Hello,

Our police search teams need a small tracked reconnaissance robot that an officer can throw through a window or over a wall, then drive by radio to look and listen inside. We need 500 a year. We run them ourselves and repair them in our own workshop, so whatever touches the ground must be replaceable with hand tools, without opening the sealed body.

It has to fit a pouch 280 mm long, 250 mm wide and 110 mm deep. An antenna may stand higher if it comes off by hand. Bare mass must stay under 3 kg. It must survive a 4 m drop onto concrete, however it lands, and get back on its tracks by itself. It should do 5 km/h on the flat, climb a 150 mm step, and hold and climb a 30 degree slope with 1.7 kg of accessories on its back. It works in rain, mud and puddles, to IP67.

The operator must see ahead, behind and to both sides, also in the dark without visible light, and must hear and speak through the robot. A watch lasts six hours, mostly standing still.

Our accessories bolt down with four M3 screws on a 70 x 75 mm rectangle and take USB with 5 V at 0.5 A. Our radios form a 2.4 GHz mesh, and our chargers serve 14.4 V lithium-ion packs.

We know you as a precision machine shop with small moulding presses. Please plan on single-cavity tooling and two fitters at a bench.

Regards,
Equipment officer, search unit

# The design

**What the throw and the slope ask**

Two cases size the robot: the landing and the loaded slope. I size the landing for 4.9 m, about a fifth over the brief. My mass budget is 2.4 kg, but the estimates for the pieces add up to 2.7 kg, so I calculate with 2.7. The drop then brings 2.7 x 9.81 x 4.9 = 130 J, or 32 J for each of four wheels.

On 30 degrees with 1.7 kg aboard, the pull along the slope is 4.4 x 9.81 x 0.5 = 21.6 N.

**Wheels that are the springs**

With stiff wheels, only the 6 mm of rubber in track and cleat could give way. The mean force would be 130 J / 6 mm = 22 kN, far too much for 10 mm shafts. Separate suspension arms would need moving seals. So the wheels themselves fold. Each has 14 curved spokes, 1.9 mm thick at the middle, in TPU of 70 Shore D. The inside of the rim has a radius of 35.3 mm and lands on a hull neck of 13 mm radius, which gives 22.3 mm of travel. The mean force is 32 J / 22 mm = 1.5 kN, and a spring's peak is twice that, 3 kN.

The belly stands 25 mm above the floor, so it can touch only once the rubber is squeezed as well. The wheels are injection moulded, with slides for the groove round the middle.

**Getting over a step and back upright**

A track high enough to hook a 150 mm edge would not fit a 110 mm pouch. I keep the tracks 94 mm high and add two plain flippers on the rear axle. With the flippers' tips pressed on the ground, the body pivots up about that axle. At 40 degrees the front axle is at 47 + 161 x sin 40 = 150 mm, level with the edge. Tracked flippers would climb better but need two more belts and their drives.

The flippers reach 161.5 mm from their axle, so folded forward they end beside the front axle and add no length. Their legs crank outward from inside the rear wheel, and the blade passes 7 mm outside the track. They can turn endlessly.

They are PA6, 4.5 mm thick, moulded round a steel drive plate. Each end of the axle is a hexagon with one corner cut off, so both flippers can only go on in line.

**Fitting three motors across a 99 mm body**

Each track has a 22 mm gearmotor, 68 mm long with its encoder. End to end, two need 136 mm, and the body is 99 mm wide inside. So they lie one above the other behind the front axle, each driving its shaft through a 20-tooth pinion and a 40-tooth gear of module 0.8. Their axes are 22.5 mm apart, and two yokes tie them into one beam.

- **Track torque:** half of 21.6 N at a 42 mm pitch radius is 0.45 N m. With a tenth for losses, each track needs 0.5. The motor gives 0.28 x 2, less mesh loss, or 0.55 rated. The 3 A current limit allows 0.83.
- **Speed:** 350 rpm x 264 mm a turn = 1.54 m/s, or 5.5 km/h.
- **Flipper torque:** lifting the body about the rear axle takes 2.7 x 9.81 x 0.081 = 2.1 N m, and the payload adds 1.7 x 9.81 x 0.087 = 1.5. The third motor gives 1.9 x 2, less losses, or 3.6 rated and 4.5 peak.

Gears and pinions are hobbed in 16MnCr5 and case hardened.

**A clutch between a falling flipper and its gearhead**

A flipper that hits the ground drives its gearhead backwards. A rigid pin would pass that blow on, so the flipper gear is loose and a spring holds it against four 45 degree face teeth. The spring gives about 27 N/mm x 10.5 mm = 285 N. I estimate slip at 4.4 to 5.7 N m, depending on grease. Even 5.7 is only 2.9 N m at the gearhead, which takes peaks of 3.5. The clutch is a cartridge on its own sleeve, set to 5 N m on the bench. An absolute encoder reads the axle itself, so the angle stays true after a slip.

**Shafts that take the landing**

The wheel's middle is 23.5 mm outboard of the wall bush's middle. At 3 kN the rear axle sees 70 N m, which is about 725 MPa on a 10 mm shaft. The dimple for the clutch screw raises that to an estimated 880. Stainless 420 hardened to 48 HRC yields at about 1,300. A cross hole there would weaken the axle more than the dimple does.

The front shafts are short. Each runs in a wall bush and in a second bush in its motor plate, so the gearhead carries no landing load. That inner bush takes 3,000 x 23.5 / 24 = 2.9 kN, and in a landing on the robot's back this force pulls the plate off its seat. That is why the track plates have 4.5 mm feet and class 10.9 screws.

**Tracks without a tensioner**

A tensioner adds a moving piece in the mud. Instead, the chloroprene track is moulded on an endless polyester ply, and the wheels are 0.3 mm larger in radius than the track. The spokes give a little and keep an estimated 23 N in each run, against a peak pull of 0.83 / 0.042 = 20 N.

**A sealed body from billet**

A folded sheet body would need welded bosses and would leak at its seams. Moulded plastic would creep under the bush seats. At 500 a year I mill hull and cover from 7075-T6 and hard anodise them. This asks for pockets open to one side and inside corners that a cutter can reach.

The floor is 2 mm thick and the sides 2.5. The rim is at least 5 mm wide, for a 1.5 mm cord seal in a groove 1.15 mm deep, squeezed by 23 percent. Lip seals close the four shaft openings, each behind a thrust shield.

**Eyes, ears and power**

Four fixed cameras look out, each with four infrared emitters, so nothing has to pan. A speaker and a sealed microphone sit in the deck. The antenna stands on a flexible TPU mast that unscrews by hand.

Four 18650 cells give 14.4 V and 50 Wh. Video, radio and cameras take 3 + 1.5 + 1.2 = 5.7 W. At a mean of 8 W the pack lasts 6.2 hours, which leaves about 2 W for converter losses, lamps and driving.

The main bought parts are the gearmotors, bushes, seals, cameras, radio and video modules, battery, connectors, track plies and screws.

**Leads**

No lead crosses a turning joint. On the main board, leads that differ have plugs that differ. Seven clips hold the leads clear of the gears. The cover's leads need 25 mm of slack, so that the cover lifts about 30 mm while still plugged in; the model still draws them nearly taut.

**Building and repairing it**

Bushes and side cameras go into the hull first, then the drive gears with their shafts, and the motors on their plates. The clutch cartridge and rear axle follow, then the seals, battery and boards. The cover closes the body for a leak test. Wheels, tracks, flippers and mast go on last.

Repair takes the reverse order. One M3 screw frees each front wheel or flipper, the rear wheel slides off behind its flipper, and the track is stretched on over both wheels. The shaft seals are also reached from outside. The battery is not: it lies under the cover and both boards, and each opening calls for a new leak test.

**Check against the brief**

- **Pouch:** met. 255 mm long, 227 wide and 94 high with the mast off. The deck's bumpers, still to come, may add 16 mm at most.
- **Mass under 3 kg:** to be weighed. The estimate is 2.7 kg, over my 2.4 kg budget, and leaves out the thicker shafts, bumpers and larger pack called for below.
- **4 m drop, flat:** missed with the present flippers. A rear rim can meet the flipper's heel after about 11 mm, half its travel and a quarter of its energy. Inside the rim, the flipper must keep within 35.3 - 22.3 = 13 mm of the axle's middle; whether its slimmer legs then carry the clutch's 5.7 N m, and still bend in a landing on the side, is to be tested.
- **4 m drop, any attitude:** missed. On one wheel alone I estimate at least 6 kN, which puts the rear axle at 1,450 MPa, above yield. The shafts must grow; by how much, the force measured on one wheel has to show. Thicker shafts would need larger bushes and seals and add mass. On its back, the mast's brass foot strikes after about 6 mm, the rigid deck fittings after about 9 and the deck after 11.5, half the wheels' travel. The deck needs rubber bumpers that stay taller than the mast's foot when squeezed, to be sized within the pouch's 110 mm and tested. On its nose or tail, the hull strikes after 127.6 - 108 = 19.6 mm, when two wheels have taken only about 50 of the 130 J, so both ends need bumpers too. On its side, the flipper legs should bend until the blade lies on the track; to be tested.
- **Self-righting and 150 mm step:** to be tested. With the payload the torque needed is about 3.6 N m, all that the motor is rated for. Should the robot grow to 3 kg, it is 3.8, which only the peak rating covers. At the lowest friction the clutch slips at 4.4, just under the motor's peak.
- **5 km/h:** met at the battery's nominal 14.4 V, with 5.5. Below about 13 V the speed drops under 5; to hold it there too, the track motors must be faster at the same torque.
- **30 degrees with 1.7 kg:** to be tested. Climbing takes 0.5 of the rated 0.55 N m, and at 3 kg 0.5 x 4.7 / 4.4 = 0.53, if the drag of seals and tracks stays within the tenth allowed; beyond that only the peak rating helps. There is no brake, so holding still relies on the motors; that and the grip are to be tested. When the power fails, 4.4 kg could roll onto someone. Two relays on the main board then short the track motors, so that the robot only creeps; how fast is to be tested. A flat landing loads the relays with 4 x 3,000 / (2.7 x 9.81) = 450 times their own weight; whether they still switch after it is to be tested too. Their coils take 0.6 W each, and only while the motors work.
- **IP67:** to be tested. Every robot gets a leak test.
- **Six hours:** not shown. The mean of 8 W is a guess that has to be measured, and its 6.2 hours leave almost nothing for cold, ageing and the charging diode, which keeps the pack short of full. All lamps together take 4 x 14.4 x 0.03 = 1.7 W and an accessory up to 2.5 W, so with converter losses a watch with either on throughout can fall short, as does steady driving. With both, the six hours are missed: they take (5.7 + 1.7 + 2.5) x 6 = 59 Wh before losses, so the pack must grow, and with it mass and bay. Four 21700 cells would hold 72 Wh, but lie 86 mm wide where the strap's pads leave 79.
- **Sight and sound:** met in daylight with the flippers raised, by four cameras, speaker and microphone. Missed to the sides with the flippers folded forward, as the blades then stand in front of the side cameras. One key on the controls should raise the blades after every throw or climb; it isn't designed yet, and whether your officers can work that way is still to be asked. Emitters of 850 nm would show a faint red glow to anyone who looks straight at them, so these are of 940 nm; sight in the dark stays open until the cameras' range in that light is tested.
- **Accessories, radio and charger:** met for the accessories' screws and supply; joining the existing mesh and charging from the existing chargers are to be tested. M3 threads on 70 x 75 mm and a 12-contact socket with USB and 5 V lie under the deck panel. An accessory takes the panel's place and needs a plug to suit, which must come with each robot and isn't in the model yet.
- **Field repair:** met for flippers. Wheels and tracks also come off from outside, but how hard a track is to stretch on by hand is to be tested.
- **Tooling and fitters:** single-cavity moulds suffice, as wheels, tracks and flippers need at most 2 x 500 = 1,000 shots a year from each, about four a working day. Assembly time is not costed, so whether two fitters can build 500 a year has to be worked out.

**Next steps**

1. Bring shafts, bumpers, flipper legs, pack, lead slack and accessory plug into the model that follows. It lacks them, and isn't released without them.
2. Weigh it: these share the 0.3 kg left.

design.py (build123d, millimetres) builds the pieces and their assembly, and ends with product, the parts list, where each made piece names the folder of its shop programs. Its other words: bodies: what moves as one, the first standing still; joins: how the copies of a body hold; joints: a tree, each at 0 in the pose drawn; holds_by: the pair that keeps a setting, or hand, or load; loose: taken away before the rest moves; couples: gears, screws, belts and cables; rolls: how it runs on the floor; springs: their two ends; cables: drawn only; order: each copy with the way it comes from, and how far; show: about six seconds of the product at work; comes_out: pulls right out; along: threaded on before the wire is fixed; carries: the load of its use; yearly: how many are made in a year; spec: the ratings, loads, sizes and flows of such a product; drives: what moves each axis; tools: tool points with their payload; tolerances: datums, sizes and fits that matter, by piece. Part 1 of 3:

FILE: design.py
"""A throwable tracked reconnaissance robot. Nose toward -y, the robot's left toward +x."""

import math

from build123d import *


# ---- Tracks and axes
TRACK_X = 83  # middle of each track
TRACK_W = 38
BELT_R, BELT_T = 41, 2  # the track as moulded, 80 Shore A
PLY_T, PLY_W = 0.4, 36  # cord ply in the middle of the belt, flush with its inboard edge: 15 kN for unit strain
STRETCH = 0.3  # the wheels are this much larger: their spokes spring and keep about 23 N in each run, against a peak pull of 20
WHEEL_R = BELT_R + STRETCH
WHEEL_TEETH = 36
RUN_TEETH = 22  # in each straight run
TOOTH_PITCH = math.pi * (2 * BELT_R + BELT_T) / WHEEL_TEETH
LUG_W, LUG_H, LUG_ROOT, LUG_TIP = 12, 3.2, 4.6, 1.4  # teeth inside the track
CLEAT_W, CLEAT_H, CLEAT_ROOT, CLEAT_TIP, CLEAT_OFFSET = 24, 4, 5.5, 2.4, 6
AXLE_Y = RUN_TEETH * TOOTH_PITCH / 2
AXLE_Z = BELT_R + BELT_T + CLEAT_H
SIDES = (1, -1)

# ---- Wheels: polyurethane of 70 Shore D. Each takes a quarter of the 4.9 m drop in 22 mm, where its rim lands on the hull's neck, and springs back
RING_R, RING_T, TYRE_T, RIB_T, RIBS = 35.3, 1.5, 1.4, 1.3, 12  # the double rim
GROOVE_R, GROOVE_W, GROOVE_WALL = 37.6, 12.8, 1.6
COG_R, COG_TIP, COG_FLANK = 40.2, 1.2, 36  # driving teeth in the groove, whose flanks draw from four slides
SPOKES, SPOKE_T, SPOKE_W, SPOKE_DRAFT = 14, 1.9, 14, 2.5  # thickness at the parting line; the edges are 1.3
HUB_BLEND, RIM_BLEND = 1.1, 2.5
SPOKE_PATH = ((8.5, 0), (12, -1), (27, 1), (36, 4))
HUB_D, HUB_IN, HUB_OUT = 19, -8.5, 7
DRIVE_BORE, IDLER_BORE, IDLER_HUB_IN = 10.1, 12, -7.9
SHIELD_T = 2
DRAFT = 0.6
CAP_D, CAP_T, CAP_SPIGOT = 15, 1.6, 2.4

# ---- Flippers
FLIPPER_ANGLE = 49  # above straight ahead
FLIPPER_X = 91.2
FLIPPER_T, FLIPPER_CRANK, FLIPPER_EDGE_R = 4.5, 17.8, 1.2  # tough nylon: in a landing on the side the legs bend until the blade lies on the track
FLIPPER_L, FLIPPER_ROOT_W, FLIPPER_TIP_R = 153, 48, 8.5
FLIPPER_HEEL, CRANK_FROM, CRANK_TO = -15, -3, 13
ARCH_W, ARCH_TO = 34, 28
DRIVER_W, DRIVER_T, DRIVER_R = 18, 6, 3  # steel hub, moulded in
HEX_AF, HEX_KEY, HEX_PLAY = 7, 3.2, 0.03  # one corner is cut off at HEX_KEY, so that a flipper fits one way only
FLIPPER_HUB_D, FLIPPER_HUB_T = 26, DRIVER_T + CAP_SPIGOT

# ---- Hull
BELLY_Z, BAND_Z, SEAM_Z = 25, 52, 64.5
BODY_X, BODY_Y, BODY_CORNER = 55, 108, 3
TUB_X, NOSE_R, NOSE_RAKE = 52, 23, 13
BILGE_R, BILGE_FADE = 3, 35  # the rounded lower edge runs out where the nose is this steep
SCOOP_Y, SCOOP_SLOPE, SCOOP_W, SCOOP_FLANK, SCOOP_R = 77, 37, 26, 21, 12
POD_X, POD_Y, POD_LOW_Y, POD_Z = 72, 31.5, 25.5, 40
BOSS_D, BOSS_X, NECK_D, NECK_X = 30, 63, 26, 72
MILL_R = 5.5  # inside corners
NOSE_HOLES = [(s * x, z, d) for s in SIDES for x, z, d in ((25, 57, 3.5), (29, 41, 3))]
NOSE_HOLE_END = 103.8
COVER_SCREWS = [(s * x, e * y) for s in SIDES for e in SIDES for x, y in ((51.5, 104.5), (68.5, 28))]
DOWELS = ((60, -28.5), (-60, 28.5))
ROOM_X, ROOM_Y, POD_ROOM_X, POD_ROOM_Y = 49.5, 102.5, 67, 23
LEDGE_Z, POD_FLOOR_Z, SEAT_Z, FLOOR_Z = 50, 42, 35, 27
SEAT_Y, SEAT_X, SEAT_MID_Y = 95, 22, 85
BAY_FRONT, BAY_REAR = -72.5, 69.5
PAD_X, PAD_Y, RIB_Y = 39.5, 24, 44  # pads for the strap; cross ribs that stop the battery and carry the motor plates
RAMP_X, RAMP_Y, RAMP_WALL, BALL_R = 23, 102, 2.2, 4
WELL_R, WELL_FROM = 19.5, {(1, -1): 38, (-1, -1): 38, (1, 1): 41, (-1, 1): 34}  # wells for gears and code wheel, by side and end
CORD_D, CORD_LAND, CORD_GROOVE_W, CORD_GROOVE_H = 1.5, 0.7, 2, 1.15
SHAFT_D, SHAFT_PLAY, SHAFT_HOLE = 10, 0.03, 11
BUSH_D, BUSH_L, BUSH_X, BUSH_PRESS = 14, 10, 54.5, 0.04
SEAL_D, SEAL_W, SEAL_X, SEAL_PRESS, LIP_PRESS = 22, 7, 64.7, 0.2, 0.5
LEAD_IN = 0.4
LIP_LEAD_D, LIP_LEAD_ANGLE = 8.4, 20  # shaft ends that a seal passes, DIN 3760

# ---- Cover
FLANGE_Z, DECK_Z = 67, 82.5
DOME_X, DOME_R = 53, 5
BROW = ((107, FLANGE_Z), (95.8, 69.7), (91.5, DECK_Z))  # ledge and camera face
CHEEK = ((43, 94), (DOME_X, 82))
CEILING_Z, DECK_UNDER_Z, CAMERA_Y, DOME_MILL_R = 78, 80.5, 88, 3.5
PANEL_W, PANEL_L, PANEL_T, PANEL_Y, PANEL_R, PANEL_GAP = 80, 84, 2, -6, 4, 0.4
PANEL_BEVEL, RECESS_BEVEL = 0.6, 0.8
PANEL_SCREWS = [(s * 35, PANEL_Y + e * 37.5) for s in SIDES for e in SIDES]
COVER_BOSS_D, COVER_BOSS_Z = 8, 73.5
PORT_W, PORT_L, PORT_PITCH, PORT_RING_D = 22, 9, 29, 40  # payload socket
GRILLE_AT, GRILLE_HOLE, GRILLE_R, SPEAKER_PITCH = (0, -58), 1.5, 2.6, 15
MIC_AT, BUTTON_AT, CHARGE_AT, TEST_AT = (-27, -57), (24, 75), (41, 75), (-24, 73)
MIC_HOLE, BUTTON_HOLE, CHARGE_HOLE = 8.2, 12.2, 8.2
DECK_PAD_W, DECK_PAD_Y, DECK_PAD_T, DECK_PAD_NOTCH = 96, (38, 90), 0.5, 7.5
LANYARD_AT, EYE_T, TAB_HOLE_Y = (32.5, 87.5), 0.5, 9.3  # the wire that keeps the port cap with the robot
COLLAR_D, COLLAR_H, COLLAR_NECK_D, COLLAR_NECK_H = 10.2, 2.2, 9.2, 1  # the charge socket's collar, under which the cap snaps

# ---- Cameras: z along the line of sight, from the inside of the wall
LENS_Z, SIDE_LENS_Z = 75.3, 52
WALL_AT_LENS, BARREL_D, BEZEL_D, BEZEL_H, BEZEL_NOTCHES = 3.5, 8, 11.4, 3.5, 6
LENS_SEAT_D = 12
LENS_RING_D, LENS_RING_H, LENS_CORD = 9.6, 1.4, 1  # gland of the ring that seals on the barrel's plain shank
BIG_LAMPS, BIG_LAMP_D, BIG_DISH_D = ((12, -3.5), (-12, -3.5)), 5, 9.4
SMALL_LAMPS, SMALL_LAMP_D, SMALL_DISH_D, SMALL_DISH_Z = ((13.5, 2.7), (-13.5, 2.7)), 3, 6, 2.5
SMALL_LAMP_BORE, SMALL_FLANGE_D, LEAD_PITCH = 4.2, 3.8, 2.54  # T-1 emitter: the bore clears its flange and its pads
LAMP_BOARD_W, LAMP_BOARD_Y, LAMP_BOARD_T = 33, (-8.6, 4.9), 1
PEGS, PEG_D = ((4.2, -3.9), (-4.2, -3.9)), 1  # they clock the camera on the lamp board, which its emitters clock in the wall

# ---- Mast: z up the mast, from its seat on the cover
MAST_AT, MAST_LEAN = (40, -83.5, 71.3), 4.5
BASE_T = 8.5
BASE_OUTLINE = ((-17.6, -9.8, 1), (4, -9.8, 1), (13.8, 1, 1), (13.8, 13, 3), (3, 13, 6), (-17.6, 2, 4))
BASE_SCREWS = ((-14, -2), (10.5, 9.5))
MAST_SEAT = ((-18, -30, 0), (20, -30, 0), (20, 13.4, 0), (2.9, 13.4, 6), (-18, 2.3, 4.4))
SMA_D, SMA_PITCH, SMA_HEX_H = 6.35, 0.706, 2  # 1/4-36 UNS
FERRULE_D, FERRULE_Z, FERRULE_L, FERRULE_BORE = 12, 2.3, 13.7, 4  # it ends 6 under the tops of the tracks
FERRULE_FLANGE_D, FERRULE_FLANGE_T, FERRULE_NECK_D, FERRULE_NECK_L, FERRULE_BARB_D = 14.6, 0.8, 11.4, 4.2, 13  # the neck has a straight knurl, by which the sleeve turns it
SLEEVE_L, SLEEVE_D, SLEEVE_TOP_D, SLEEVE_SEAM_Z = 116, 19, 13.2, 79
WHIP_L, WHIP_D, WHIP_TIP_D, WHIP_WAIST_Z, WHIP_RINGS = 63, 9.2, 7.8, 32, (51, 53)
WHIP_SPIGOT_D, WHIP_SPIGOT_L, WHIP_BARB_D, WHIP_BARB_Z, SLEEVE_GRIP = 6.2, 16, 7.6, -10, 0.1

# ---- Gearing
MODULE, PINION_TEETH, GEAR_TEETH, BACKLASH = 0.8, 20, 40, 0.06
CENTRES = MODULE * (PINION_TEETH + GEAR_TEETH) / 2
GEAR_W, GEAR_HUB_D, GEAR_HUB_L, GEAR_X = 5.4, 16, 4.4, 43
HUB_ROOT = 0.6
PINION_W, PINION_HUB_D, PINION_HUB_L, PINION_GAP = 6, 12, 4.5, 3.3
MOTOR_D, MOTOR_L, MOTOR_SHAFT_D, MOTOR_SHAFT_L, MOTOR_PLAY = 22, 34, 6, 13.5, 0.05
FLIPPER_SHAFT_L = 20  # it reaches a bush beyond the pinion
KEY_W, KEY_L, KEY_TOP, KEYWAY_TOP = 2, 8, 3.8, 4  # DIN 6885 A, 2 x 2 x 8; from the axis
MOTOR_PILOT_D, MOTOR_PCD = 12, 17
TRACK_HEAD_L, FLIPPER_HEAD_L, TAIL_D, TAIL_L = 26, 40, 16, 8
TRACK_MOTOR_X, FLIPPER_MOTOR_X = 35, 28  # the gearheads' faces
LEFT_MOTOR_ANGLE, RIGHT_MOTOR_ANGLE, FLIPPER_MOTOR_ANGLE = -17, 39, 10  # about the axle, up from the robot's middle
PLATE_T, PLATE_WEB, PLATE_R, PLATE_EYE_R, FOOT_END, PLATE_FILLET = 6, 2.5, 12.5, 6.5, 3.3, 3
TRACK_FOOT_T, FLIPPER_FOOT_T = 4.5, 2.5  # the track plates bear the drive shafts in a landing
HEAD_ROOM, FOOT_FILLET = 4.9, 1.7
SPIGOT_H, SPIGOT_PLAY, SPIGOT_RELIEF = 5, 0.04, 1.7  # each plate reaches down between the seat and the cross rib, which sets its gears' centres
PILLAR_R, PILLAR_ANGLES, PILLAR_D, PILLAR_L, PILLAR_TIP_D, PILLAR_TIP_L, CHEEK_T = 14.6, (80, -57), 7, 12.5, 5, 1.5, 5  # the flipper pinion's outer bearing
PILLAR_PLAY, PILLAR_POSITION = 0.03, 0.02  # the tips' play in their seats, and the tolerance zone of each
TRACK_FEET, FLIPPER_FEET = (-9.5, 40), (7.6, 40)  # screws, from the axle toward the robot's middle
YOKE_X, YOKE_R, YOKE_W, YOKE_NECK, YOKE_GAP, YOKE_EAR, YOKE_PITCH = 17, 12.7, 34, 8, 0.3, 8, 28  # two yokes tie the track motors into one beam
JOURNAL_D, JOURNAL_BUSH_D, JOURNAL_FROM, JOURNAL_TO = 6, 8, 32.6, 38.6
DRIVE_SHAFT_END = TRACK_X + HUB_OUT - CAP_SPIGOT
PIN_D, PIN_L, PIN_SINK_D, PIN_FLOAT = 2.5, 16, 3.3, 0.8
GEAR_PIN_X = GEAR_X - GEAR_HUB_L / 2
WHEEL_PIN_X = TRACK_X + HUB_IN + PIN_D / 2
AXLE_END = FLIPPER_X + DRIVER_T - 0.1
END_TAP, END_DRILL = 5.5, 7  # M3 in each shaft end

# ---- Slip clutch: a cartridge on its own sleeve, which is set to 5 N m on the bench
CLUTCH_X = 41.5  # where disc and gear meet
DISC_D, DISC_T = 28, 7.6
CLUTCH_HUB_D, CLUTCH_HUB_L = 18, 13  # the gear's hub reaches over the motor plate's foot and screw, and seats the spring beyond them
DOGS, DOG_FROM, DOG_TO, DOG_W, DOG_H, DOG_FLANK, DOG_SLOT_H = 4, 9.6, 11.6, 3.2, 1, 45, 1.65
SPRING_D, SPRING_WIRE, SPRING_L, SPRING_FREE, SPRING_COILS = 19.8, 2.7, 21.5, 32, 4  # 285 N, 310 as the teeth clear: 4.4 to 5.7 N m at a friction of 0.05 to 0.11
NUT_M, NUT_D, NUT_H, NUT_HOLES, NUT_HOLE_Z, TOMMY_D, TOMMY_L = 14, 21, 8, 6, 4, 3, 2  # M14 x 1; it backs off until the spring is free
ADJUSTER_L, ADJUSTER_THREAD_FROM, ADJUSTER_RELIEF, ADJUSTER_RELIEF_D, ADJUSTER_PRESS = 63, 46.5, 2, 12.6, 0.03
CONE_SCREW_D, CONE_SCREW_L, CONE_TIP_D, DIMPLE_D = 5, 10, 0.5, 4  # ISO 4027 in a dimple: no hole weakens the axle
DIMPLE_X = CLUTCH_X + DISC_T / 2
CODE_WHEEL_X, READER_X, READER_PITCH = 42, 37, 15

# ---- Battery and boards
BATTERY_W, BATTERY_L, BATTERY_H, FOAM_T, FOAM_FITTED = 74, 69, 19.6, 2, 1.4
FOAM_W, FOAM_L = 54, 48
END_PAD_W, END_PAD_H, END_PAD_WINDOW, BATTERY_LEADS_X = 66, 18, (14, 4), -12
STRAP_T, STRAP_L, STRAP_R, STRAP_X, STRAP_END = 2, 65, 2, 37.5, 49
STRAP_Z = FLOOR_Z + BATTERY_H + 2 * FOAM_FITTED
STRAP_SCREWS = [(s * 44.3, e * 28.5) for s in SIDES for e in SIDES]
STRAP_WINDOW = (40, 30)
LIP_W, LIP_H, LIP_Y = 56, 8, BATTERY_L / 2 + FOAM_FITTED  # lips above and cross ribs below stop the battery's end pads
BOARD_SCREWS = [(s * 31, e * 28) for s in SIDES for e in SIDES]
STANDOFF_D, STANDOFF_H, SPACER_H = 4.2, 6, 10
BOARD_W, BOARD_L, BOARD_T = 96, 74, 1.6
BOARD_Z = STRAP_Z + STANDOFF_H
MODULE_Z = BOARD_Z + BOARD_T + SPACER_H
RADIO_AT, RADIO_SCREWS, RADIO_LIFT, RADIO_T = (12, 16), ((-12, 11), (12, 11)), 1.5, 1
SPREADER_AT, SPREADER_W, GAP_PAD_T, GAP_PAD_FITTED = (-17, 14), 18, 3, 2.2
CONNECTORS = {"XH": (2.5, 2.45, 5.75, 7, 9.8), "PH": (2, 1.95, 4.5, 6, 8)}  # JST: pitch, end, depth, height, mated height
SOCKET_X = 43
# Leads that differ have plugs that differ
SOCKETS = {"battery": ("XH", 7, -1, 25), "left motor": ("XH", 6, -1, -26.5), "right motor": ("XH", 6, 1, -26.5), "flipper motor": ("XH", 2, 1, 1.3), "charger": ("XH", 3, 1, 31),
           "angle reader": ("PH", 4, 1, 11), "video module": ("PH", 6, -1, -1), "button": ("PH", 3, 1, 21),
           "front lamps": ("PH", 2, 1, -13.5), "rear lamps": ("PH", 2, -1, 10.3), "left lamps": ("PH", 2, 1, -6.5), "right lamps": ("PH", 2, -1, -12.5)}  # series, ways, side, y
MODULE_SOCKETS = {"front camera": (-14, -30), "rear camera": (-6, 30), "left camera": (34, -1), "right camera": (-34, -6.5), "supply": (-34, 0), "speaker": (0, -30), "microphone": (-23, -30), "payload": (0, -21)}
LAMP_PADS = (7.5, -7)
RELAY_SIZE, RELAYS_AT = (14, 13, 9.5), ((16, -18), (-16, -18))  # under the video module; each shorts a track motor while its coil is off
CLIP_W, CLIP_T, CLIP_ROOM = 9, 0.8, (5, 3)
DECK_CLIPS = {"front camera": (-15.5, -66), "front lamps": (15.5, -66), "antenna": (29, -62), "rear camera": (-4, 62), "button": (33, 52)}
WALL_CLIPS = {"left motor": (-1, -42, 57, 90), "right motor": (1, -52, 59.8, 0)}  # side, y, z, turn

UP = (Align.CENTER, Align.CENTER, Align.MIN)
DOWN = (Align.CENTER, Align.CENTER, Align.MAX)


# ---- Helpers
def tan(degrees):
    return math.tan(math.radians(degrees))


def polar(radius, degrees):
    return radius * math.cos(math.radians(degrees)), radius * math.sin(math.radians(degrees))


def rounded(*corners):
    """A polygon through (x, y, corner radius)."""
    turning = sum(a[0] * b[1] - b[0] * a[1] for a, b in zip(corners, corners[1:] + corners[:1]))
    with BuildSketch() as shape:
        Polygon(*[c[:2] for c in (corners if turning > 0 else corners[::-1])], align=None)
        for x, y, radius in corners:
            if radius:
                fillet(shape.vertices().sort_by_distance((x, y, 0))[0], radius)
    return shape.sketch


def both_sides(*half):
    """The corners of one half of an outline, and their mirror images in x = 0."""
    return (*half, *[(-x, y, r) for x, y, r in reversed(half)])


def all_round(*quarter):
    """The corners of a quarter of an outline, from +x toward +y, mirrored into the other three."""
    return both_sides(*[(x, -y, r) for x, y, r in reversed(quarter)], *quarter)


def across(side, x, y, z, turn=0):
    """A place whose z points out of that side of the robot and whose y points up."""
    return Plane((side * x, y, z), x_dir=(0, side, 0), z_dir=(side, 0, 0)).location * Rot(0, 0, turn)


def tapped(d, pitch, depth, drilled):
    """A blind tapped hole that enters z = 0 downward."""
    core = (d - pitch) / 2
    with BuildPart() as hole:
        with BuildSketch(Plane.XZ):
            Polygon((0, 0), (0, -drilled - core * tan(31)), (core, -drilled), (core, -depth), (d / 2, -depth), (d / 2, 0), align=None)
        revolve(axis=Axis.Z)
    return hole.part


def camera_openings():
    """The bores for one camera and its four lamps."""
    with BuildPart() as bores:
        for places, d, z in (([(0, 0)], BARREL_D + 0.2, -1), ([(0, 0)], LENS_RING_D, WALL_AT_LENS - LENS_RING_H), ([(0, 0)], LENS_SEAT_D, WALL_AT_LENS),
                             (BIG_LAMPS, BIG_LAMP_D + 0.2, -1), (BIG_LAMPS, BIG_DISH_D, WALL_AT_LENS), (SMALL_LAMPS, SMALL_LAMP_BORE, -1), (SMALL_LAMPS, SMALL_DISH_D, SMALL_DISH_Z)):
            with Locations(*[(x, y, z) for x, y in places]):
                Cylinder(d / 2, BODY_Y - CAMERA_Y + 1 - z, align=UP)
    return bores.part


END_CAMERAS = [Plane((0, e * CAMERA_Y, LENS_Z), x_dir=(-e, 0, 0), z_dir=(0, e, 0)).location for e in (-1, 1)]
SIDE_CAMERAS = [across(s, POD_ROOM_X, 0, SIDE_LENS_Z, 180) for s in SIDES]
CAMERAS = END_CAMERAS + SIDE_CAMERAS
MAST = Location(MAST_AT, (MAST_LEAN, 0, 0))
AXLE_ENDS = [(s, e) for e in (-1, 1) for s in SIDES]
PLATE_X = {-1: TRACK_MOTOR_X + PLATE_WEB - PLATE_T, 1: FLIPPER_MOTOR_X + PLATE_WEB - PLATE_T}  # inner faces, front and rear
PLATE_SCREWS = [(s * (PLATE_X[-1] + PLATE_T / 2), -AXLE_Y + u) for s in SIDES for u in TRACK_FEET]
FOOT_SCREWS = [(-s * (PLATE_X[1] + PLATE_T / 2), AXLE_Y - u) for s in SIDES for u in FLIPPER_FEET]
FOOT_T = {"left": TRACK_FOOT_T, "right": TRACK_FOOT_T, "flipper": FLIPPER_FOOT_T}
READER_SCREWS = [(READER_X, AXLE_Y + e * READER_PITCH / 2) for e in SIDES]
# Blind threads: diameter, pitch, thread depth, drilled depth
RIM_THREAD, SEAT_THREAD = (2.5, 0.45, 6.5, 8), (3, 0.5, 6.3, 7.1)
PANEL_THREAD, BASE_THREAD, YOKE_THREAD = (3, 0.5, 4.8, 5.6), (2.5, 0.45, 4.2, 4.9), (2.5, 0.45, 5, 6.5)
PILLAR_THREAD, SMA_THREAD = (2.5, 0.45, 8.5, 10), (SMA_D, SMA_PITCH, 6.8, 8)
DOWEL_D, DOWEL_L, DOWEL_IN = 2, 6, 4.5


# ---- Hull
def nose_profile():
    """The tub seen from the side."""
    chin = BODY_Y - (BAND_Z - BELLY_Z) * tan(NOSE_RAKE)
    return rounded(*both_sides((chin, BELLY_Z, NOSE_R), (BODY_Y, BAND_Z, 0), (BODY_Y, SEAM_Z, 0)))


def bilge_profile():
    """The line that the tub's rounded lower edge follows: it leaves the nose below the band."""
    chin = BODY_Y - (BAND_Z - BELLY_Z) * tan(NOSE_RAKE) - NOSE_R * (tan(45 - NOSE_RAKE / 2) - tan(45 - BILGE_FADE / 2))
    return rounded(*both_sides((chin, BELLY_Z, NOSE_R), (chin + (SEAM_Z - BELLY_Z) * tan(BILGE_FADE), SEAM_Z, 0)))


def pod_profile():
    return rounded(*both_sides((POD_LOW_Y, POD_Z, 4), (POD_LOW_Y, BAND_Z, MILL_R), (POD_Y, BAND_Z, 0), (POD_Y, SEAM_Z, 0)))


def band_profile():
    """What stands proud of the tub's side: the rim band, the bearing bosses and the camera pod."""
    with BuildSketch() as band:
        with Locations((0, BAND_Z)):
            Rectangle(2 * BODY_Y, SEAM_Z - BAND_Z, align=(Align.CENTER, Align.MIN))
        with Locations((-AXLE_Y, AXLE_Z), (AXLE_Y, AXLE_Z)):
            Circle(BOSS_D / 2)
        fillet([v for v in band.vertices() if abs(v.Y - BAND_Z) < 0.01 and abs(v.X) < BODY_Y - 1], MILL_R)
        add(pod_profile())
    return band.sketch


def rim_outline():
    return rounded(*all_round((POD_X, POD_Y, BODY_CORNER), (BODY_X, POD_Y, BODY_CORNER), (BODY_X, BODY_Y, BODY_CORNER)))


def room_outline(grown=0):
    """The hull's opening, or a line at that distance outside it."""
    out, into = MILL_R + grown, MILL_R - grown
    return rounded(*all_round((POD_ROOM_X + grown, POD_ROOM_Y + grown, out), (ROOM_X + grown, POD_ROOM_Y + grown, into), (ROOM_X + grown, ROOM_Y + grown, out + 1)))


def pod_room_outline():
    return rounded(*all_round((POD_ROOM_X, POD_ROOM_Y, MILL_R), (ROOM_X, POD_ROOM_Y, MILL_R), (ROOM_X, SEAT_MID_Y / 2, MILL_R)))


def seat_outline():
    return rounded(*all_round((ROOM_X, SEAT_Y, MILL_R), (SEAT_X, SEAT_Y, MILL_R), (SEAT_X, SEAT_MID_Y, 3)))


def bay_outline():
    """The floor: a bay for the battery between four pads and two cross ribs, and a bay for the motors beyond each rib."""
    with BuildSketch() as bays:
        add(rounded(*all_round((ROOM_X, PAD_Y, MILL_R), (PAD_X, PAD_Y, 3), (PAD_X, LIP_Y, MILL_R))))
        for near, far in ((-RIB_Y, BAY_FRONT), (RIB_Y, BAY_REAR)):
            add(rounded(*both_sides((ROOM_X, near, MILL_R), (ROOM_X, far, MILL_R))))
    return bays.sketch


def scoop_plane(end):
    """Its origin is the scoop's lower edge, and its z runs up the slope toward that end."""
    return Plane((0, end * SCOOP_Y, BELLY_Z), x_dir=(-end, 0, 0), z_dir=(0, *(end * polar(1, SCOOP_SLOPE)[0], polar(1, SCOOP_SLOPE)[1])))


def ramp_profile():
    """The inside of the rear scoop, in y and z."""
    foot = SCOOP_Y - RAMP_WALL / math.sin(math.radians(SCOOP_SLOPE)) + (FLOOR_Z - BELLY_Z) / tan(SCOOP_SLOPE)
    return ((BAY_REAR - 12, FLOOR_Z, 0), (foot, FLOOR_Z, BALL_R + 1), (RAMP_Y, FLOOR_Z + (RAMP_Y - foot) * tan(SCOOP_SLOPE), BALL_R + 1), (RAMP_Y, SEAM_Z, 0), (BAY_REAR - 12, SEAM_Z, 0))


def ball_pocket(profile, x0, x1):
    """A side profile swept from x0 to x1, its edges rounded as a ball mill leaves them."""
    with BuildPart() as pocket:
        extrude(Plane.YZ.offset(x0) * profile, amount=x1 - x0)
        sides = pocket.faces().filter_by(Axis.X)
        fillet([e for f in sides for e in f.edges() if e.center().Z < SEAM_Z - 0.1 and abs(e.center().Y) > BAY_REAR - 11.9], BALL_R)
    return pocket.part


def make_hull():
    with BuildPart() as bilge:
        extrude(Plane.YZ * bilge_profile(), amount=TUB_X, both=True)
        fillet([e for f in bilge.faces().filter_by(Axis.X) for e in f.edges() if e.center().Z < SEAM_Z - 0.1], BILGE_R)
    with BuildPart() as hull:
        extrude(Plane.YZ * nose_profile(), amount=TUB_X, both=True)
        add(bilge.part, mode=Mode.INTERSECT)
        extrude(Plane.YZ * band_profile(), amount=BODY_X, both=True)
        extrude(Plane.YZ * pod_profile(), amount=POD_X, both=True)
        fillet([e for e in hull.edges().filter_by(Axis.Z) if (round(abs(e.center().X), 1), round(abs(e.center().Y), 1)) in ((BODY_X, BODY_Y), (POD_X, POD_Y))], BODY_CORNER)
        with Locations(*[across(s, 0, e * AXLE_Y, AXLE_Z) * Pos(0, 0, TUB_X) for s, e in AXLE_ENDS]):
            Cylinder(BOSS_D / 2, BOSS_X - TUB_X, align=UP)
            Cylinder(NECK_D / 2, NECK_X - TUB_X, align=UP)
        for end in SIDES:  # scoops under nose and tail
            scoop = rounded(*both_sides((SCOOP_W / 2 + 30, -30 * tan(SCOOP_FLANK), 0), (SCOOP_W / 2, 0, SCOOP_R)))
            extrude(scoop_plane(end).offset(-2) * scoop, amount=44, mode=Mode.SUBTRACT)
        for outline, z in ((room_outline(), LEDGE_Z), (pod_room_outline(), POD_FLOOR_Z), (seat_outline(), SEAT_Z), (bay_outline(), FLOOR_Z)):
            extrude(Plane.XY.offset(z) * outline, amount=SEAM_Z - z, mode=Mode.SUBTRACT)
        for end in SIDES:  # ramps over the scoops, and gear wells
            add(ball_pocket(rounded(*[(end * y, z, r) for y, z, r in ramp_profile()]), -RAMP_X, RAMP_X), mode=Mode.SUBTRACT)
            with BuildSketch(mode=Mode.PRIVATE) as well:
                with Locations((end * AXLE_Y, AXLE_Z)):
                    Circle(WELL_R)
                    Rectangle(2 * WELL_R, SEAM_Z - AXLE_Z, align=(Align.CENTER, Align.MIN))
                with Locations((end * AXLE_Y, SEAM_Z)):
                    Rectangle(2 * WELL_R, WELL_R, align=(Align.CENTER, Align.MIN), mode=Mode.SUBTRACT)
            add([ball_pocket(well.sketch, WELL_FROM[1, end], ROOM_X), ball_pocket(well.sketch, -ROOM_X, -WELL_FROM[-1, end])], mode=Mode.SUBTRACT)
        with BuildSketch(Plane.XY.offset(SEAM_Z)):  # groove for the cord seal
            add(room_outline(CORD_LAND + CORD_GROOVE_W))
            add(room_outline(CORD_LAND), mode=Mode.SUBTRACT)
        extrude(amount=-CORD_GROOVE_H, mode=Mode.SUBTRACT)
        with BuildPart(mode=Mode.PRIVATE) as seats:  # bush H7, seal H8
            with BuildSketch(Plane.XZ):
                Polygon((0, ROOM_X - 1), (SHAFT_HOLE / 2, ROOM_X - 1), (SHAFT_HOLE / 2, BUSH_X), (BUSH_D / 2, BUSH_X), (BUSH_D / 2, SEAL_X - LEAD_IN), (BUSH_D / 2 + LEAD_IN, SEAL_X),
                        (SEAL_D / 2, SEAL_X), (SEAL_D / 2, NECK_X - LEAD_IN), (SEAL_D / 2 + LEAD_IN, NECK_X), (0, NECK_X), align=None)
            revolve(axis=Axis.Z)
        with Locations(*[across(s, 0, e * AXLE_Y, AXLE_Z) for s, e in AXLE_ENDS]):
            add(seats.part, mode=Mode.SUBTRACT)
        with Locations(*SIDE_CAMERAS):
            add(camera_openings(), mode=Mode.SUBTRACT)
        for places, z, thread in ((COVER_SCREWS, SEAM_Z, RIM_THREAD), (PLATE_SCREWS + FOOT_SCREWS + STRAP_SCREWS + READER_SCREWS, SEAT_Z, SEAT_THREAD)):
            with Locations(*[(x, y, z) for x, y in places]):
                add(tapped(*thread), mode=Mode.SUBTRACT)
        with Locations(*[(x, y, SEAM_Z) for x, y in DOWELS]):
            Cylinder(DOWEL_D / 2, DOWEL_IN + 1, align=DOWN, mode=Mode.SUBTRACT)
        for x, z, d in NOSE_HOLES:  # blind holes that locate a bumper or tool
            with Locations(Location((x, -NOSE_HOLE_END + (z < BAND_Z) * 2, z), (90, 0, 0))):
                Cylinder(d / 2, 8, align=UP, mode=Mode.SUBTRACT)
    return hull.part


# ---- Cover
def dome_outline():
    return rounded(*all_round((*CHEEK[1], 3), (*CHEEK[0], 4.5), (CHEEK[0][0], BODY_Y, 0)))


def brow_profile():
    return rounded(*both_sides((BROW[0][0], SEAM_Z, 0), (*BROW[0], 0), (*BROW[1], BALL_R + 0.5), (*BROW[2], 0)))


def dome_room(front=-CAMERA_Y, rear=CAMERA_Y):
    """The cover's inside between two values of y; it passes behind the mast's seat, and round the lanyard's screw."""
    r = DOME_MILL_R
    nose = ((-ROOM_X, -81, r), (-43.5, front, r), (20.2, front, r), (20.2, -79.8, 3), (41.5, -68.2, 3), (ROOM_X, -68.2, r)) if front == -CAMERA_Y else ((-ROOM_X, front, r), (ROOM_X, front, r))
    bulge = [(LANYARD_AT[0] + x, rear - y, r) for x, y in ((7.5, 0), (3, 3), (-3, 3), (-7.5, 0))]
    tail = ((ROOM_X, 81, r), (43.5, rear, r), *bulge, (-43.5, rear, r), (-ROOM_X, 81, r)) if rear == CAMERA_Y else ((ROOM_X, rear, r), (-ROOM_X, rear, r))
    return rounded(*nose, *tail)


def cover_pockets():
    """Outline and ceiling of each pocket: the deck is thicker under the panel, and relieved under the mast for its lead."""
    margin = PANEL_L / 2 + 2
    relief = rounded((31, -90, 3.5), (47.5, -90, 6), (47.5, -60, 3.5), (31, -60, 3.5))
    return ((dome_room(), CEILING_Z), (dome_room(rear=PANEL_Y - margin), DECK_UNDER_Z), (dome_room(front=PANEL_Y + margin), DECK_UNDER_Z), (relief, FLANGE_Z + 0.5))


GRILLE = [GRILLE_AT] + [(GRILLE_AT[0] + x, GRILLE_AT[1] + y) for x, y in (polar(GRILLE_R, 60 * k) for k in range(6))]
SPEAKER_SCREWS = [(GRILLE_AT[0] + s * SPEAKER_PITCH / 2, GRILLE_AT[1]) for s in SIDES]
PORT_SCREWS = [(s * PORT_PITCH / 2, PANEL_Y) for s in SIDES]
RECESS_Z = DECK_Z - PANEL_T
SINK = {2: 4.5, 3: 6.72, 4: 8.96}  # countersinks for ISO 10642


def make_cover():
    with BuildPart() as dome:
        extrude(Plane.YZ * brow_profile(), amount=DOME_X, both=True)
        extrude(Plane.XZ * rounded(*both_sides((DOME_X, SEAM_Z, 0), (DOME_X, DECK_Z, DOME_R))), amount=BODY_Y, both=True, mode=Mode.INTERSECT)
        extrude(Plane.XY.offset(SEAM_Z) * dome_outline(), amount=DECK_Z - SEAM_Z, mode=Mode.INTERSECT)
    with BuildPart() as cover:
        extrude(Plane.XY.offset(SEAM_Z) * rim_outline(), amount=FLANGE_Z - SEAM_Z)
        add(dome.part)
        for outline, z in cover_pockets():
            extrude(Plane.XY.offset(SEAM_Z) * outline, amount=z - SEAM_Z, mode=Mode.SUBTRACT)
        with Locations(*[(x, y, COVER_BOSS_Z) for x, y in (*PANEL_SCREWS, TEST_AT)]):
            Cylinder(COVER_BOSS_D / 2, DECK_Z - 1 - COVER_BOSS_Z, align=UP)
        extrude(Plane(MAST) * rounded(*MAST_SEAT), amount=DECK_Z - SEAM_Z, mode=Mode.SUBTRACT)
        with Locations(MAST):
            Cylinder(SMA_D / 2, 12, mode=Mode.SUBTRACT)
            with Locations(*BASE_SCREWS):
                add(tapped(*BASE_THREAD), mode=Mode.SUBTRACT)
        with Locations(*END_CAMERAS):
            add(camera_openings(), mode=Mode.SUBTRACT)
        with BuildSketch(Plane.XY.offset(DECK_Z)):
            with Locations((0, PANEL_Y)):
                RectangleRounded(PANEL_W + 2 * PANEL_GAP, PANEL_L + 2 * PANEL_GAP, PANEL_R + PANEL_GAP)
        extrude(amount=-PANEL_T, mode=Mode.SUBTRACT)
        chamfer(cover.faces().filter_by(Axis.Z).sort_by(Axis.Z)[-1].inner_wires()[0].edges(), RECESS_BEVEL)
        with Locations((*LANYARD_AT, DECK_Z)):
            add(tapped(*RIM_THREAD), mode=Mode.SUBTRACT)
        with BuildSketch(Plane.XY.offset(RECESS_Z)):  # groove for the ring round the payload socket
            with Locations((0, PANEL_Y)):
                Circle(PORT_RING_D / 2 + CORD_GROOVE_W)
                Circle(PORT_RING_D / 2, mode=Mode.SUBTRACT)
        extrude(amount=-CORD_GROOVE_H, mode=Mode.SUBTRACT)
        with BuildSketch(Plane.XY.offset(RECESS_Z)):
            with Locations((0, PANEL_Y)):
                SlotOverall(PORT_W + 0.2, PORT_L + 0.2)
        extrude(amount=CEILING_Z - RECESS_Z, mode=Mode.SUBTRACT)
        with Locations(*[(x, y, RECESS_Z) for x, y in PANEL_SCREWS]):
            add(tapped(*PANEL_THREAD), mode=Mode.SUBTRACT)
        with Locations(*[(x, y, RECESS_Z) for x, y in PORT_SCREWS], *[(x, y, DECK_Z) for x, y in SPEAKER_SCREWS]):
            CounterSinkHole(1.1, SINK[2] / 2, 3, 90)
        with Locations((*TEST_AT, DECK_Z)):
            CounterSinkHole(2, SINK[4] / 2, DECK_Z - COVER_BOSS_Z, 90)
        for places, d in ((GRILLE, GRILLE_HOLE), ([MIC_AT], MIC_HOLE), ([BUTTON_AT], BUTTON_HOLE), ([CHARGE_AT], CHARGE_HOLE)):
            with Locations(*[(x, y, DECK_Z) for x, y in places]):
                Cylinder(d / 2, DECK_Z - DECK_UNDER_Z, align=DOWN, mode=Mode.SUBTRACT)
        with Locations(*[(x, y, SEAM_Z) for x, y in COVER_SCREWS]):
            Cylinder(1.35, FLANGE_Z - SEAM_Z, align=UP, mode=Mode.SUBTRACT)
        with Locations(*[(x, y, SEAM_Z) for x, y in DOWELS]):
            Cylinder(DOWEL_D / 2 + 0.05, DOWEL_L - DOWEL_IN + 0.2, align=UP, mode=Mode.SUBTRACT)
    return cover.part


def make_deck_panel():
    with BuildPart() as panel:
        with BuildSketch():
            RectangleRounded(PANEL_W, PANEL_L, PANEL_R)
        extrude(amount=PANEL_T)
        chamfer(panel.edges().group_by(Axis.Z)[-1], PANEL_BEVEL)
        with Locations(*[(x, y - PANEL_Y, 0) for x, y in PANEL_SCREWS]):
            Cylinder(1.7, PANEL_T, align=UP, mode=Mode.SUBTRACT)
        with Locations(*[(x, y - PANEL_Y, PANEL_T - 1) for x, y in PANEL_SCREWS]):
            Cylinder(3.1, 1, align=UP, mode=Mode.SUBTRACT)
    return panel.part


def deck_pad_corners():
    """It leaves the corner with the button and the charge socket bare."""
    x, (front, rear), notch = DECK_PAD_W / 2, DECK_PAD_Y, [v - DECK_PAD_NOTCH for v in BUTTON_AT]
    return ((x, front, 2), (x, notch[1], 2), (*notch, DECK_PAD_NOTCH), (notch[0], rear, 2), (5 - x, rear, 2), (-x, rear - 6, 2), (-x, front, 2))


def make_deck_pad():
    with BuildPart() as pad:
        extrude(rounded(*deck_pad_corners()), amount=DECK_PAD_T)
        with Locations(TEST_AT):
            Cylinder(5, DECK_PAD_T, align=UP, mode=Mode.SUBTRACT)
    return pad.part


def make_port_cap():
    """Its bead snaps under the charge socket's collar, and its hollow nose is squeezed into the socket."""
    collar, bead = COLLAR_D / 2 - 0.1, COLLAR_NECK_D / 2 - 0.1
    skirt = ((collar, COLLAR_H, 0), (collar, COLLAR_NECK_H, 0), (bead, COLLAR_NECK_H, 0), (bead, LEAD_IN, 0), (bead + LEAD_IN, 0, 0))
    with BuildPart() as cap:
        with BuildSketch(Plane.XZ):
            add(rounded((0, 6.5, 0), (0, COLLAR_H, 0), (0.9, COLLAR_H, 0), (0.9, -1.8, 0), (1.8, -1.8, 0), (2.15, -1.1, 0), (2.15, COLLAR_H, 0), *skirt, (6.8, 0, 0), (6.8, 4.5, 1.5), (4, 4.5, 0), (4, 6.5, 1)))
        revolve(axis=Axis.Z)
        with BuildSketch(Plane.XY.offset(COLLAR_H)):  # pull tab, with an eye for the lanyard
            with Locations((0, 5)):
                SlotOverall(14, 6, rotation=90)
            with Locations((0, TAB_HOLE_Y)):
                Circle(0.75, mode=Mode.SUBTRACT)
        extrude(amount=2)
    return cap.part


def make_lens_bezel():
    with BuildPart() as bezel:
        Cylinder(BEZEL_D / 2, BEZEL_H, align=UP)
        chamfer(bezel.edges().sort_by(Axis.Z)[-1], LEAD_IN)
        Cylinder(BARREL_D / 2, BEZEL_H, align=UP, mode=Mode.SUBTRACT)  # M8 x 0.5
        with Locations((0, 0, BEZEL_H)):
            with PolarLocations(BEZEL_D / 2, BEZEL_NOTCHES):  # for a pin spanner
                Cylinder(0.75, 1.2, align=DOWN, mode=Mode.SUBTRACT)
    return bezel.part


# ---- Mast
def make_mast_base():
    with BuildPart() as base:
        extrude(rounded(*BASE_OUTLINE), amount=BASE_T)
        with Locations((0, 0, BASE_T)):
            CounterSinkHole(FERRULE_D / 2, FERRULE_D / 2 + LEAD_IN, BASE_T, 90)
        with Locations(*BASE_SCREWS):
            Cylinder(1.35, BASE_T, align=UP, mode=Mode.SUBTRACT)
    return base.part


def ferrule_profile():
    """Radius and height: a spigot in the base, a flange that bears on it, and a knurled neck and a barb for the sleeve."""
    spigot, flange, neck, barb = FERRULE_D / 2 - 0.03, FERRULE_FLANGE_D / 2, FERRULE_NECK_D / 2, FERRULE_BARB_D / 2
    seat = BASE_T - FERRULE_Z
    low, high = seat + FERRULE_FLANGE_T, seat + FERRULE_FLANGE_T + FERRULE_NECK_L
    return ((spigot - LEAD_IN, 0), (spigot, LEAD_IN), (spigot, seat), (flange, seat), (flange, low), (neck, low), (neck, high), (barb, high), (barb, high + 0.4), (neck - 0.2, FERRULE_L))


def whip_spigot():
    """Radius and height, from the tip over the barb to the shoulder."""
    neck, barb = WHIP_SPIGOT_D / 2, WHIP_BARB_D / 2
    return ((neck - 0.2, -WHIP_SPIGOT_L), (neck - 0.1, WHIP_BARB_Z - 3), (barb, WHIP_BARB_Z - 0.4), (barb, WHIP_BARB_Z), (neck, WHIP_BARB_Z), (neck + 0.1, 0))


def make_mast_ferrule():
    with BuildPart() as ferrule:
        with BuildSketch(Plane.XZ):
            Polygon((FERRULE_BORE / 2, 0), *ferrule_profile(), (FERRULE_BORE / 2, FERRULE_L), align=None)
        revolve(axis=Axis.Z)
        with Locations(Rot(180, 0, 0)):  # SMA coupling thread, 1/4-36 UNS
            add(tapped(*SMA_THREAD), mode=Mode.SUBTRACT)
    return ferrule.part


SLEEVE_WAIST = SLEEVE_L - WHIP_SPIGOT_L
# Radius and height: the bore follows the ferrule below the waist and the whip above it, and hooks behind both barbs
SLEEVE_FOOT = [(r + SLEEVE_GRIP * (1 if k < 2 else -1), z + FERRULE_Z - BASE_T) for k, (r, z) in enumerate(ferrule_profile()[3:])]
SLEEVE_MOUTH = [(r - SLEEVE_GRIP, z + SLEEVE_L) for r, z in whip_spigot()]


def make_mast_sleeve():
    seam = (SLEEVE_D + (SLEEVE_TOP_D - SLEEVE_D) * SLEEVE_SEAM_Z / SLEEVE_L) / 2
    with BuildPart() as sleeve:
        with BuildSketch(Plane.XZ):
            add(rounded((SLEEVE_D / 2, 0, 0), (seam + 0.1, SLEEVE_SEAM_Z, 0), (seam - 0.1, SLEEVE_SEAM_Z, 0), (SLEEVE_TOP_D / 2, SLEEVE_L, 1.5), *[(r, z, 0) for r, z in reversed(SLEEVE_FOOT + SLEEVE_MOUTH)]))
        revolve(axis=Axis.Z)
    return sleeve.part


# ---- Wheels, tracks and flippers
def spoke_outline():
    with BuildSketch() as spoke:
        with BuildLine() as path:
            way = Vector(1, 0)
            for a, b in zip(SPOKE_PATH, SPOKE_PATH[1:]):
                way = TangentArc(a, b, tangent=way) % 1
            offset(path.wire(), SPOKE_T / 2)
        make_face()
    return spoke.sketch


def spoke_gap():
    """The window between two spokes, blended into hub and rim."""
    inner, outer = HUB_D / 2 - 0.1, RING_R + 0.1
    with BuildSketch() as gaps:
        Circle(outer)
        Circle(inner, mode=Mode.SUBTRACT)
        with PolarLocations(0, SPOKES):
            add(spoke_outline(), mode=Mode.SUBTRACT)
    with BuildSketch() as gap:
        add(gaps.faces().sort_by(Axis.Y)[-1])
        for radius, blend in ((inner, HUB_BLEND), (outer, RIM_BLEND)):
            fillet([v for v in gap.vertices() if abs(math.hypot(v.X, v.Y) - radius) < 0.01], blend)
    return gap.sketch


def wheel(bore, hub_in):
    """Hub, spokes and double rim, with a groove round the middle for the track's teeth."""
    half, lean = TRACK_W / 2, tan(DRAFT)
    rim = ((GROOVE_R, GROOVE_W / 2 - 0.2), (WHEEL_R, GROOVE_W / 2 + 0.2), (WHEEL_R, half), (RING_R + half * lean, half))
    with BuildSketch() as cells:
        Circle(WHEEL_R - TYRE_T)
        Circle(RING_R + RING_T, mode=Mode.SUBTRACT)
        with PolarLocations(WHEEL_R - 3, RIBS):
            Rectangle(8, RIB_T, mode=Mode.SUBTRACT)
    with BuildPart() as window:
        extrude(spoke_gap(), amount=SPOKE_W / 2, taper=-SPOKE_DRAFT)
        mirror(about=Plane.XY)
    with BuildPart() as spokes:
        Cylinder(RING_R + RING_T / 2, SPOKE_W)
        with PolarLocations(0, SPOKES):
            add(window.part, mode=Mode.SUBTRACT)
    with BuildPart() as part:
        with BuildSketch(Plane.XZ):
            Polygon(*rim, (RING_R, 0), *[(r, -z) for r, z in reversed(rim)], align=None)
            Polygon((0, hub_in), (HUB_D / 2 + hub_in * lean, hub_in), (HUB_D / 2, 0), (HUB_D / 2 - HUB_OUT * lean, HUB_OUT), (0, HUB_OUT), align=None)
        revolve(axis=Axis.Z)
        for face in (Plane((0, 0, s * half), x_dir=(1, 0, 0), z_dir=(0, 0, -s)) for s in SIDES):
            extrude(face * cells.sketch, amount=half - GROOVE_W / 2 - GROOVE_WALL, taper=DRAFT, mode=Mode.SUBTRACT)
        add(spokes.part)
        with Locations((0, 0, HUB_OUT)):
            CounterSinkHole(bore / 2, bore / 2 + LEAD_IN, HUB_OUT - hub_in, 90)
    return part.part


def make_idler():
    return wheel(IDLER_BORE, IDLER_HUB_IN)


def make_drive_wheel():
    root = COG_TIP / 2 + (COG_R - GROOVE_R + 0.3) * tan(COG_FLANK)
    with BuildPart() as drive:
        add(wheel(DRIVE_BORE, HUB_IN))
        with BuildSketch():
            with PolarLocations(0, WHEEL_TEETH, start_angle=180 / WHEEL_TEETH):
                Polygon((GROOVE_R - 0.3, -root), (COG_R, -COG_TIP / 2), (COG_R, COG_TIP / 2), (GROOVE_R - 0.3, root), align=None)
        extrude(amount=GROOVE_W / 2 + 0.5, both=True)
        with Locations((0, 0, HUB_IN)):  # slot for the cross pin, deeper than the pin so that it takes no end thrust
            Box(PIN_D + 0.25, PIN_L + 0.4, PIN_D + PIN_FLOAT, align=UP, mode=Mode.SUBTRACT)
    return drive.part


def track_stations():
    """A place at each tooth inside the track, x pointing outward, starting at the tip of one end."""
    places, step, quarter = [], 360 / WHEEL_TEETH, WHEEL_TEETH // 4
    for turn in (0, 180):
        half = [Pos(AXLE_Y, 0) * Rot(0, 0, k * step) for k in range(quarter)]
        half += [Pos(AXLE_Y - k * TOOTH_PITCH, 0) * Rot(0, 0, 90) for k in range(RUN_TEETH)]
        half += [Pos(-AXLE_Y, 0) * Rot(0, 0, 90 + k * step) for k in range(quarter)]
        places += [Rot(0, 0, turn) * place * Pos(BELT_R, 0) for place in half]
    return places


def make_track_ply():
    with BuildPart() as ply:
        with BuildSketch(Plane.XY.offset(-TRACK_W / 2)):
            SlotCenterToCenter(2 * AXLE_Y, 2 * BELT_R + BELT_T + PLY_T)
            SlotCenterToCenter(2 * AXLE_Y, 2 * BELT_R + BELT_T - PLY_T, mode=Mode.SUBTRACT)
        extrude(amount=PLY_W)
    return ply.part


def make_track():
    with BuildPart() as lug:
        extrude(rounded((0.3, -LUG_ROOT / 2, 0), (0.3, LUG_ROOT / 2, 0), (-LUG_H, LUG_TIP / 2, 0), (-LUG_H, -LUG_TIP / 2, 0)), amount=LUG_W / 2, both=True)
    foot, top = BELT_T - 0.3, BELT_T + CLEAT_H
    with BuildPart() as cleat:
        extrude(rounded((foot, -CLEAT_ROOT / 2, 0), (top, -CLEAT_TIP / 2, 0), (top, CLEAT_TIP / 2, 0), (foot, CLEAT_ROOT / 2, 0)), amount=CLEAT_W / 2, both=True)
        extrude(Plane.XZ * rounded((foot, -CLEAT_W / 2, 0), (top, 2 - CLEAT_W / 2, 3.5), (top, CLEAT_W / 2 - 2, 3.5), (foot, CLEAT_W / 2, 0)), amount=CLEAT_ROOT, both=True, mode=Mode.INTERSECT)
    stations = track_stations()
    with BuildPart() as track:
        with BuildSketch():
            SlotCenterToCenter(2 * AXLE_Y, 2 * (BELT_R + BELT_T))
            SlotCenterToCenter(2 * AXLE_Y, 2 * BELT_R, mode=Mode.SUBTRACT)
        extrude(amount=TRACK_W / 2, both=True)
        with Locations(*stations):
            add(lug.part)
        with Locations(*[place * Pos(0, 0, CLEAT_OFFSET * (1 if k % 2 else -1)) for k, place in enumerate(stations[::2])]):  # staggered
            add(cleat.part)
        add(make_track_ply(), mode=Mode.SUBTRACT)
    return track.part


def crank_line(lift):
    """One face of the flipper, seen from its edge: the heel inside the wheel, the legs, and the blade outside the track."""
    shift = 0.9 if lift == 0 else -0.9
    return ((FLIPPER_HEEL - 5, lift, 0), (CRANK_FROM + shift, lift, 3), (CRANK_TO + shift, FLIPPER_CRANK + lift, 3), (FLIPPER_L + 20, FLIPPER_CRANK + lift, 0))


def flipper_outline():
    root = FLIPPER_ROOT_W / 2
    taper = math.degrees(math.atan2(root, FLIPPER_L - CRANK_TO) - math.asin(FLIPPER_TIP_R / math.hypot(root, FLIPPER_L - CRANK_TO)))
    tip = Vector(FLIPPER_L, 0) + Vector(polar(FLIPPER_TIP_R, 90 - taper))
    with BuildSketch() as outline:
        with BuildLine():
            Polyline(tip, (CRANK_TO, root), (FLIPPER_HEEL, root - 1), (FLIPPER_HEEL, 1 - root), (CRANK_TO, -root), (tip.X, -tip.Y))
            ThreePointArc((tip.X, -tip.Y), (FLIPPER_L + FLIPPER_TIP_R, 0), tip)
        make_face()
        fillet(outline.vertices().group_by(Axis.X)[0], 9)
    return outline.sketch


def flipper_arch():
    """The window through which the hub's cap is reached."""
    return rounded((CRANK_FROM - 2, -ARCH_W / 2, 3), (ARCH_TO, -ARCH_W / 2, 15), (ARCH_TO, ARCH_W / 2, 15), (CRANK_FROM - 2, ARCH_W / 2, 3))

def make_flipper():
    height = FLIPPER_CRANK + FLIPPER_T
    with BuildPart() as flipper:
        extrude(flipper_outline(), amount=height, taper=DRAFT)
        fillet(flipper.edges().group_by(Axis.Z)[-1], FLIPPER_EDGE_R)
        extrude(flipper_arch(), amount=height, taper=-DRAFT, mode=Mode.SUBTRACT)
        extrude(Plane.XZ * rounded(*crank_line(0), *reversed(crank_line(FLIPPER_T))), amount=FLIPPER_ROOT_W, both=True, mode=Mode.INTERSECT)
        with BuildSketch():
            Circle(FLIPPER_HUB_D / 2)
        extrude(amount=FLIPPER_HUB_T, taper=2 * DRAFT)
        with BuildSketch():  # moulded round the drive plate
            RectangleRounded(DRIVER_W, DRIVER_W, DRIVER_R)
        extrude(amount=DRIVER_T, mode=Mode.SUBTRACT)
        Cylinder(SHAFT_D / 2 + 0.05, FLIPPER_HUB_T, align=UP, mode=Mode.SUBTRACT)
    return flipper.part


def keyed_hexagon(play=0):
    """The corners of a hexagon that has lost its corner on +x, toward the flipper's tip."""
    corner, key = (HEX_AF + play) / math.sqrt(3), HEX_KEY + play / 2
    half = (corner - key) * tan(60)
    return [(key, half), *[polar(corner, 60 * k) for k in range(1, 6)], (key, -half)]


def drive_plate_outline():
    with BuildSketch() as plate:
        RectangleRounded(DRIVER_W, DRIVER_W, DRIVER_R)
        Polygon(*keyed_hexagon(HEX_PLAY), align=None, mode=Mode.SUBTRACT)
    return plate.sketch


def make_drive_plate():
    with BuildPart() as plate:
        extrude(drive_plate_outline(), amount=DRIVER_T)
    return plate.part


def cap_profile():
    spigot = SHAFT_D / 2 - 0.05
    return ((spigot - 0.3, -CAP_SPIGOT), (spigot, 0.3 - CAP_SPIGOT), (spigot, 0), (CAP_D / 2, 0), (CAP_D / 2, CAP_T - LEAD_IN), (CAP_D / 2 - LEAD_IN, CAP_T))


def make_hub_cap():
    with BuildPart() as cap:
        with BuildSketch(Plane.XZ):
            Polygon((0, -CAP_SPIGOT), *cap_profile(), (0, CAP_T), align=None)
        revolve(axis=Axis.Z)
        with Locations((0, 0, CAP_T)):
            CounterSinkHole(1.7, SINK[3] / 2, CAP_T + CAP_SPIGOT, 90)
    return cap.part


def make_thrust_shield():
    """It carries a wheel's end thrust over the seal to the hull's neck, and keeps the seal's grease in and grit out."""
    with BuildPart() as shield:
        Cylinder(NECK_D / 2, SHIELD_T, align=UP)
        Cylinder(SHAFT_D / 2 + 0.2, SHIELD_T, align=UP, mode=Mode.SUBTRACT)
    return shield.part


# ---- Shafts, gears and clutch. The shafts' z is the distance from the robot's middle.
SHANK_R = (SHAFT_D - SHAFT_PLAY) / 2
LIP_LEAD_L = (SHANK_R - LIP_LEAD_D / 2) / tan(LIP_LEAD_ANGLE)
KEY_TURN = 60  # from the axle's x to the flippers' tips


def cross_hole(z, d):
    with BuildPart() as hole:
        with Locations(Location((0, 0, z), (90, 0, 0))):
            Cylinder(d / 2, PIN_L + 2)
    return hole.part


def drive_shaft_profile():
    journal, shank = (JOURNAL_D - SHAFT_PLAY) / 2, (SHAFT_D - SHAFT_PLAY) / 2
    return ((journal - LEAD_IN, JOURNAL_FROM), (journal, JOURNAL_FROM + LEAD_IN), (journal, JOURNAL_TO), (shank - 0.3, JOURNAL_TO), (shank, JOURNAL_TO + 0.6),
            (shank, DRIVE_SHAFT_END - LIP_LEAD_L), (LIP_LEAD_D / 2, DRIVE_SHAFT_END))


def make_drive_shaft():
    with BuildPart() as shaft:
        with BuildSketch(Plane.XZ):
            Polygon((0, JOURNAL_FROM), *drive_shaft_profile(), (0, DRIVE_SHAFT_END), align=None)
        revolve(axis=Axis.Z)
        fillet(hub_root(shaft, JOURNAL_D - SHAFT_PLAY, JOURNAL_TO), HUB_ROOT)
        add([cross_hole(GEAR_PIN_X, PIN_D), cross_hole(WHEEL_PIN_X, PIN_D)], mode=Mode.SUBTRACT)
        with Locations(*[Location((0, s * SHANK_R, WHEEL_PIN_X), (-90 * s, 0, 0)) for s in SIDES]):  # the seal passes this hole
            CounterSinkHole(PIN_D / 2, PIN_SINK_D / 2, 1, 90)
        with Locations((0, 0, DRIVE_SHAFT_END)):
            add(tapped(3, 0.5, END_TAP, END_DRILL), mode=Mode.SUBTRACT)
    return shaft.part


def axle_end_outline():
    return Rot(0, 0, KEY_TURN) * rounded(*[(x, y, 0) for x, y in keyed_hexagon()])


def make_flipper_axle():
    half = ((LIP_LEAD_D / 2, FLIPPER_X), (SHANK_R, FLIPPER_X - LIP_LEAD_L))
    with BuildPart() as axle:
        with BuildSketch(Plane.XZ):
            Polygon((0, -FLIPPER_X), *[(r, -z) for r, z in half], *reversed(half), (0, FLIPPER_X), align=None)
        revolve(axis=Axis.Z)
        extrude(axle_end_outline(), amount=AXLE_END, both=True)
        with Locations(Location((0, SHANK_R, DIMPLE_X), (90, 0, 0))):
            Cone(DIMPLE_D / 2, 0, DIMPLE_D / 2, align=UP, mode=Mode.SUBTRACT)
        with Locations(Pos(0, 0, AXLE_END), Location((0, 0, -AXLE_END), (180, 0, 0))):
            add(tapped(3, 0.5, END_TAP, END_DRILL), mode=Mode.SUBTRACT)
    return axle.part


def gear_outline(teeth):
    """Involute teeth of 20 degrees, one of them on +x."""
    pitch = MODULE * teeth / 2
    base, root, tip = pitch * math.cos(math.radians(20)), pitch - 1.25 * MODULE, pitch + MODULE

    def half_angle(r):
        roll = math.acos(min(base / r, 1))
        return math.degrees((math.pi * MODULE / 2 - BACKLASH) / (2 * pitch) + tan(20) - math.radians(20) - math.tan(roll) + roll)

    start = max(base, root)
    with BuildSketch() as outline:
        with BuildLine():
            for k in range(teeth):
                middle = 360 * k / teeth
                for hand in SIDES:
                    ThreePointArc(*[polar(r, middle + hand * half_angle(r)) for r in (start, (2 * start + tip) / 3, tip)])
                    if start > root:
                        Line(*[polar(r, middle + hand * half_angle(r)) for r in (root, start)])
                CenterArc((0, 0), tip, middle - half_angle(tip), 2 * half_angle(tip))
                CenterArc((0, 0), root, middle + half_angle(root), 360 / teeth - 2 * half_angle(root))
        make_face()
    return outline.sketch


def bore(d, z0, z1):
    """A through bore with a lead-in at each end."""
    with BuildPart() as hole:
        with BuildSketch(Plane.XZ):
            Polygon((0, z0), (d / 2 + 0.3, z0), (d / 2, z0 + 0.3), (d / 2, z1 - 0.3), (d / 2 + 0.3, z1), (0, z1), align=None)
        revolve(axis=Axis.Z)
    return hole.part
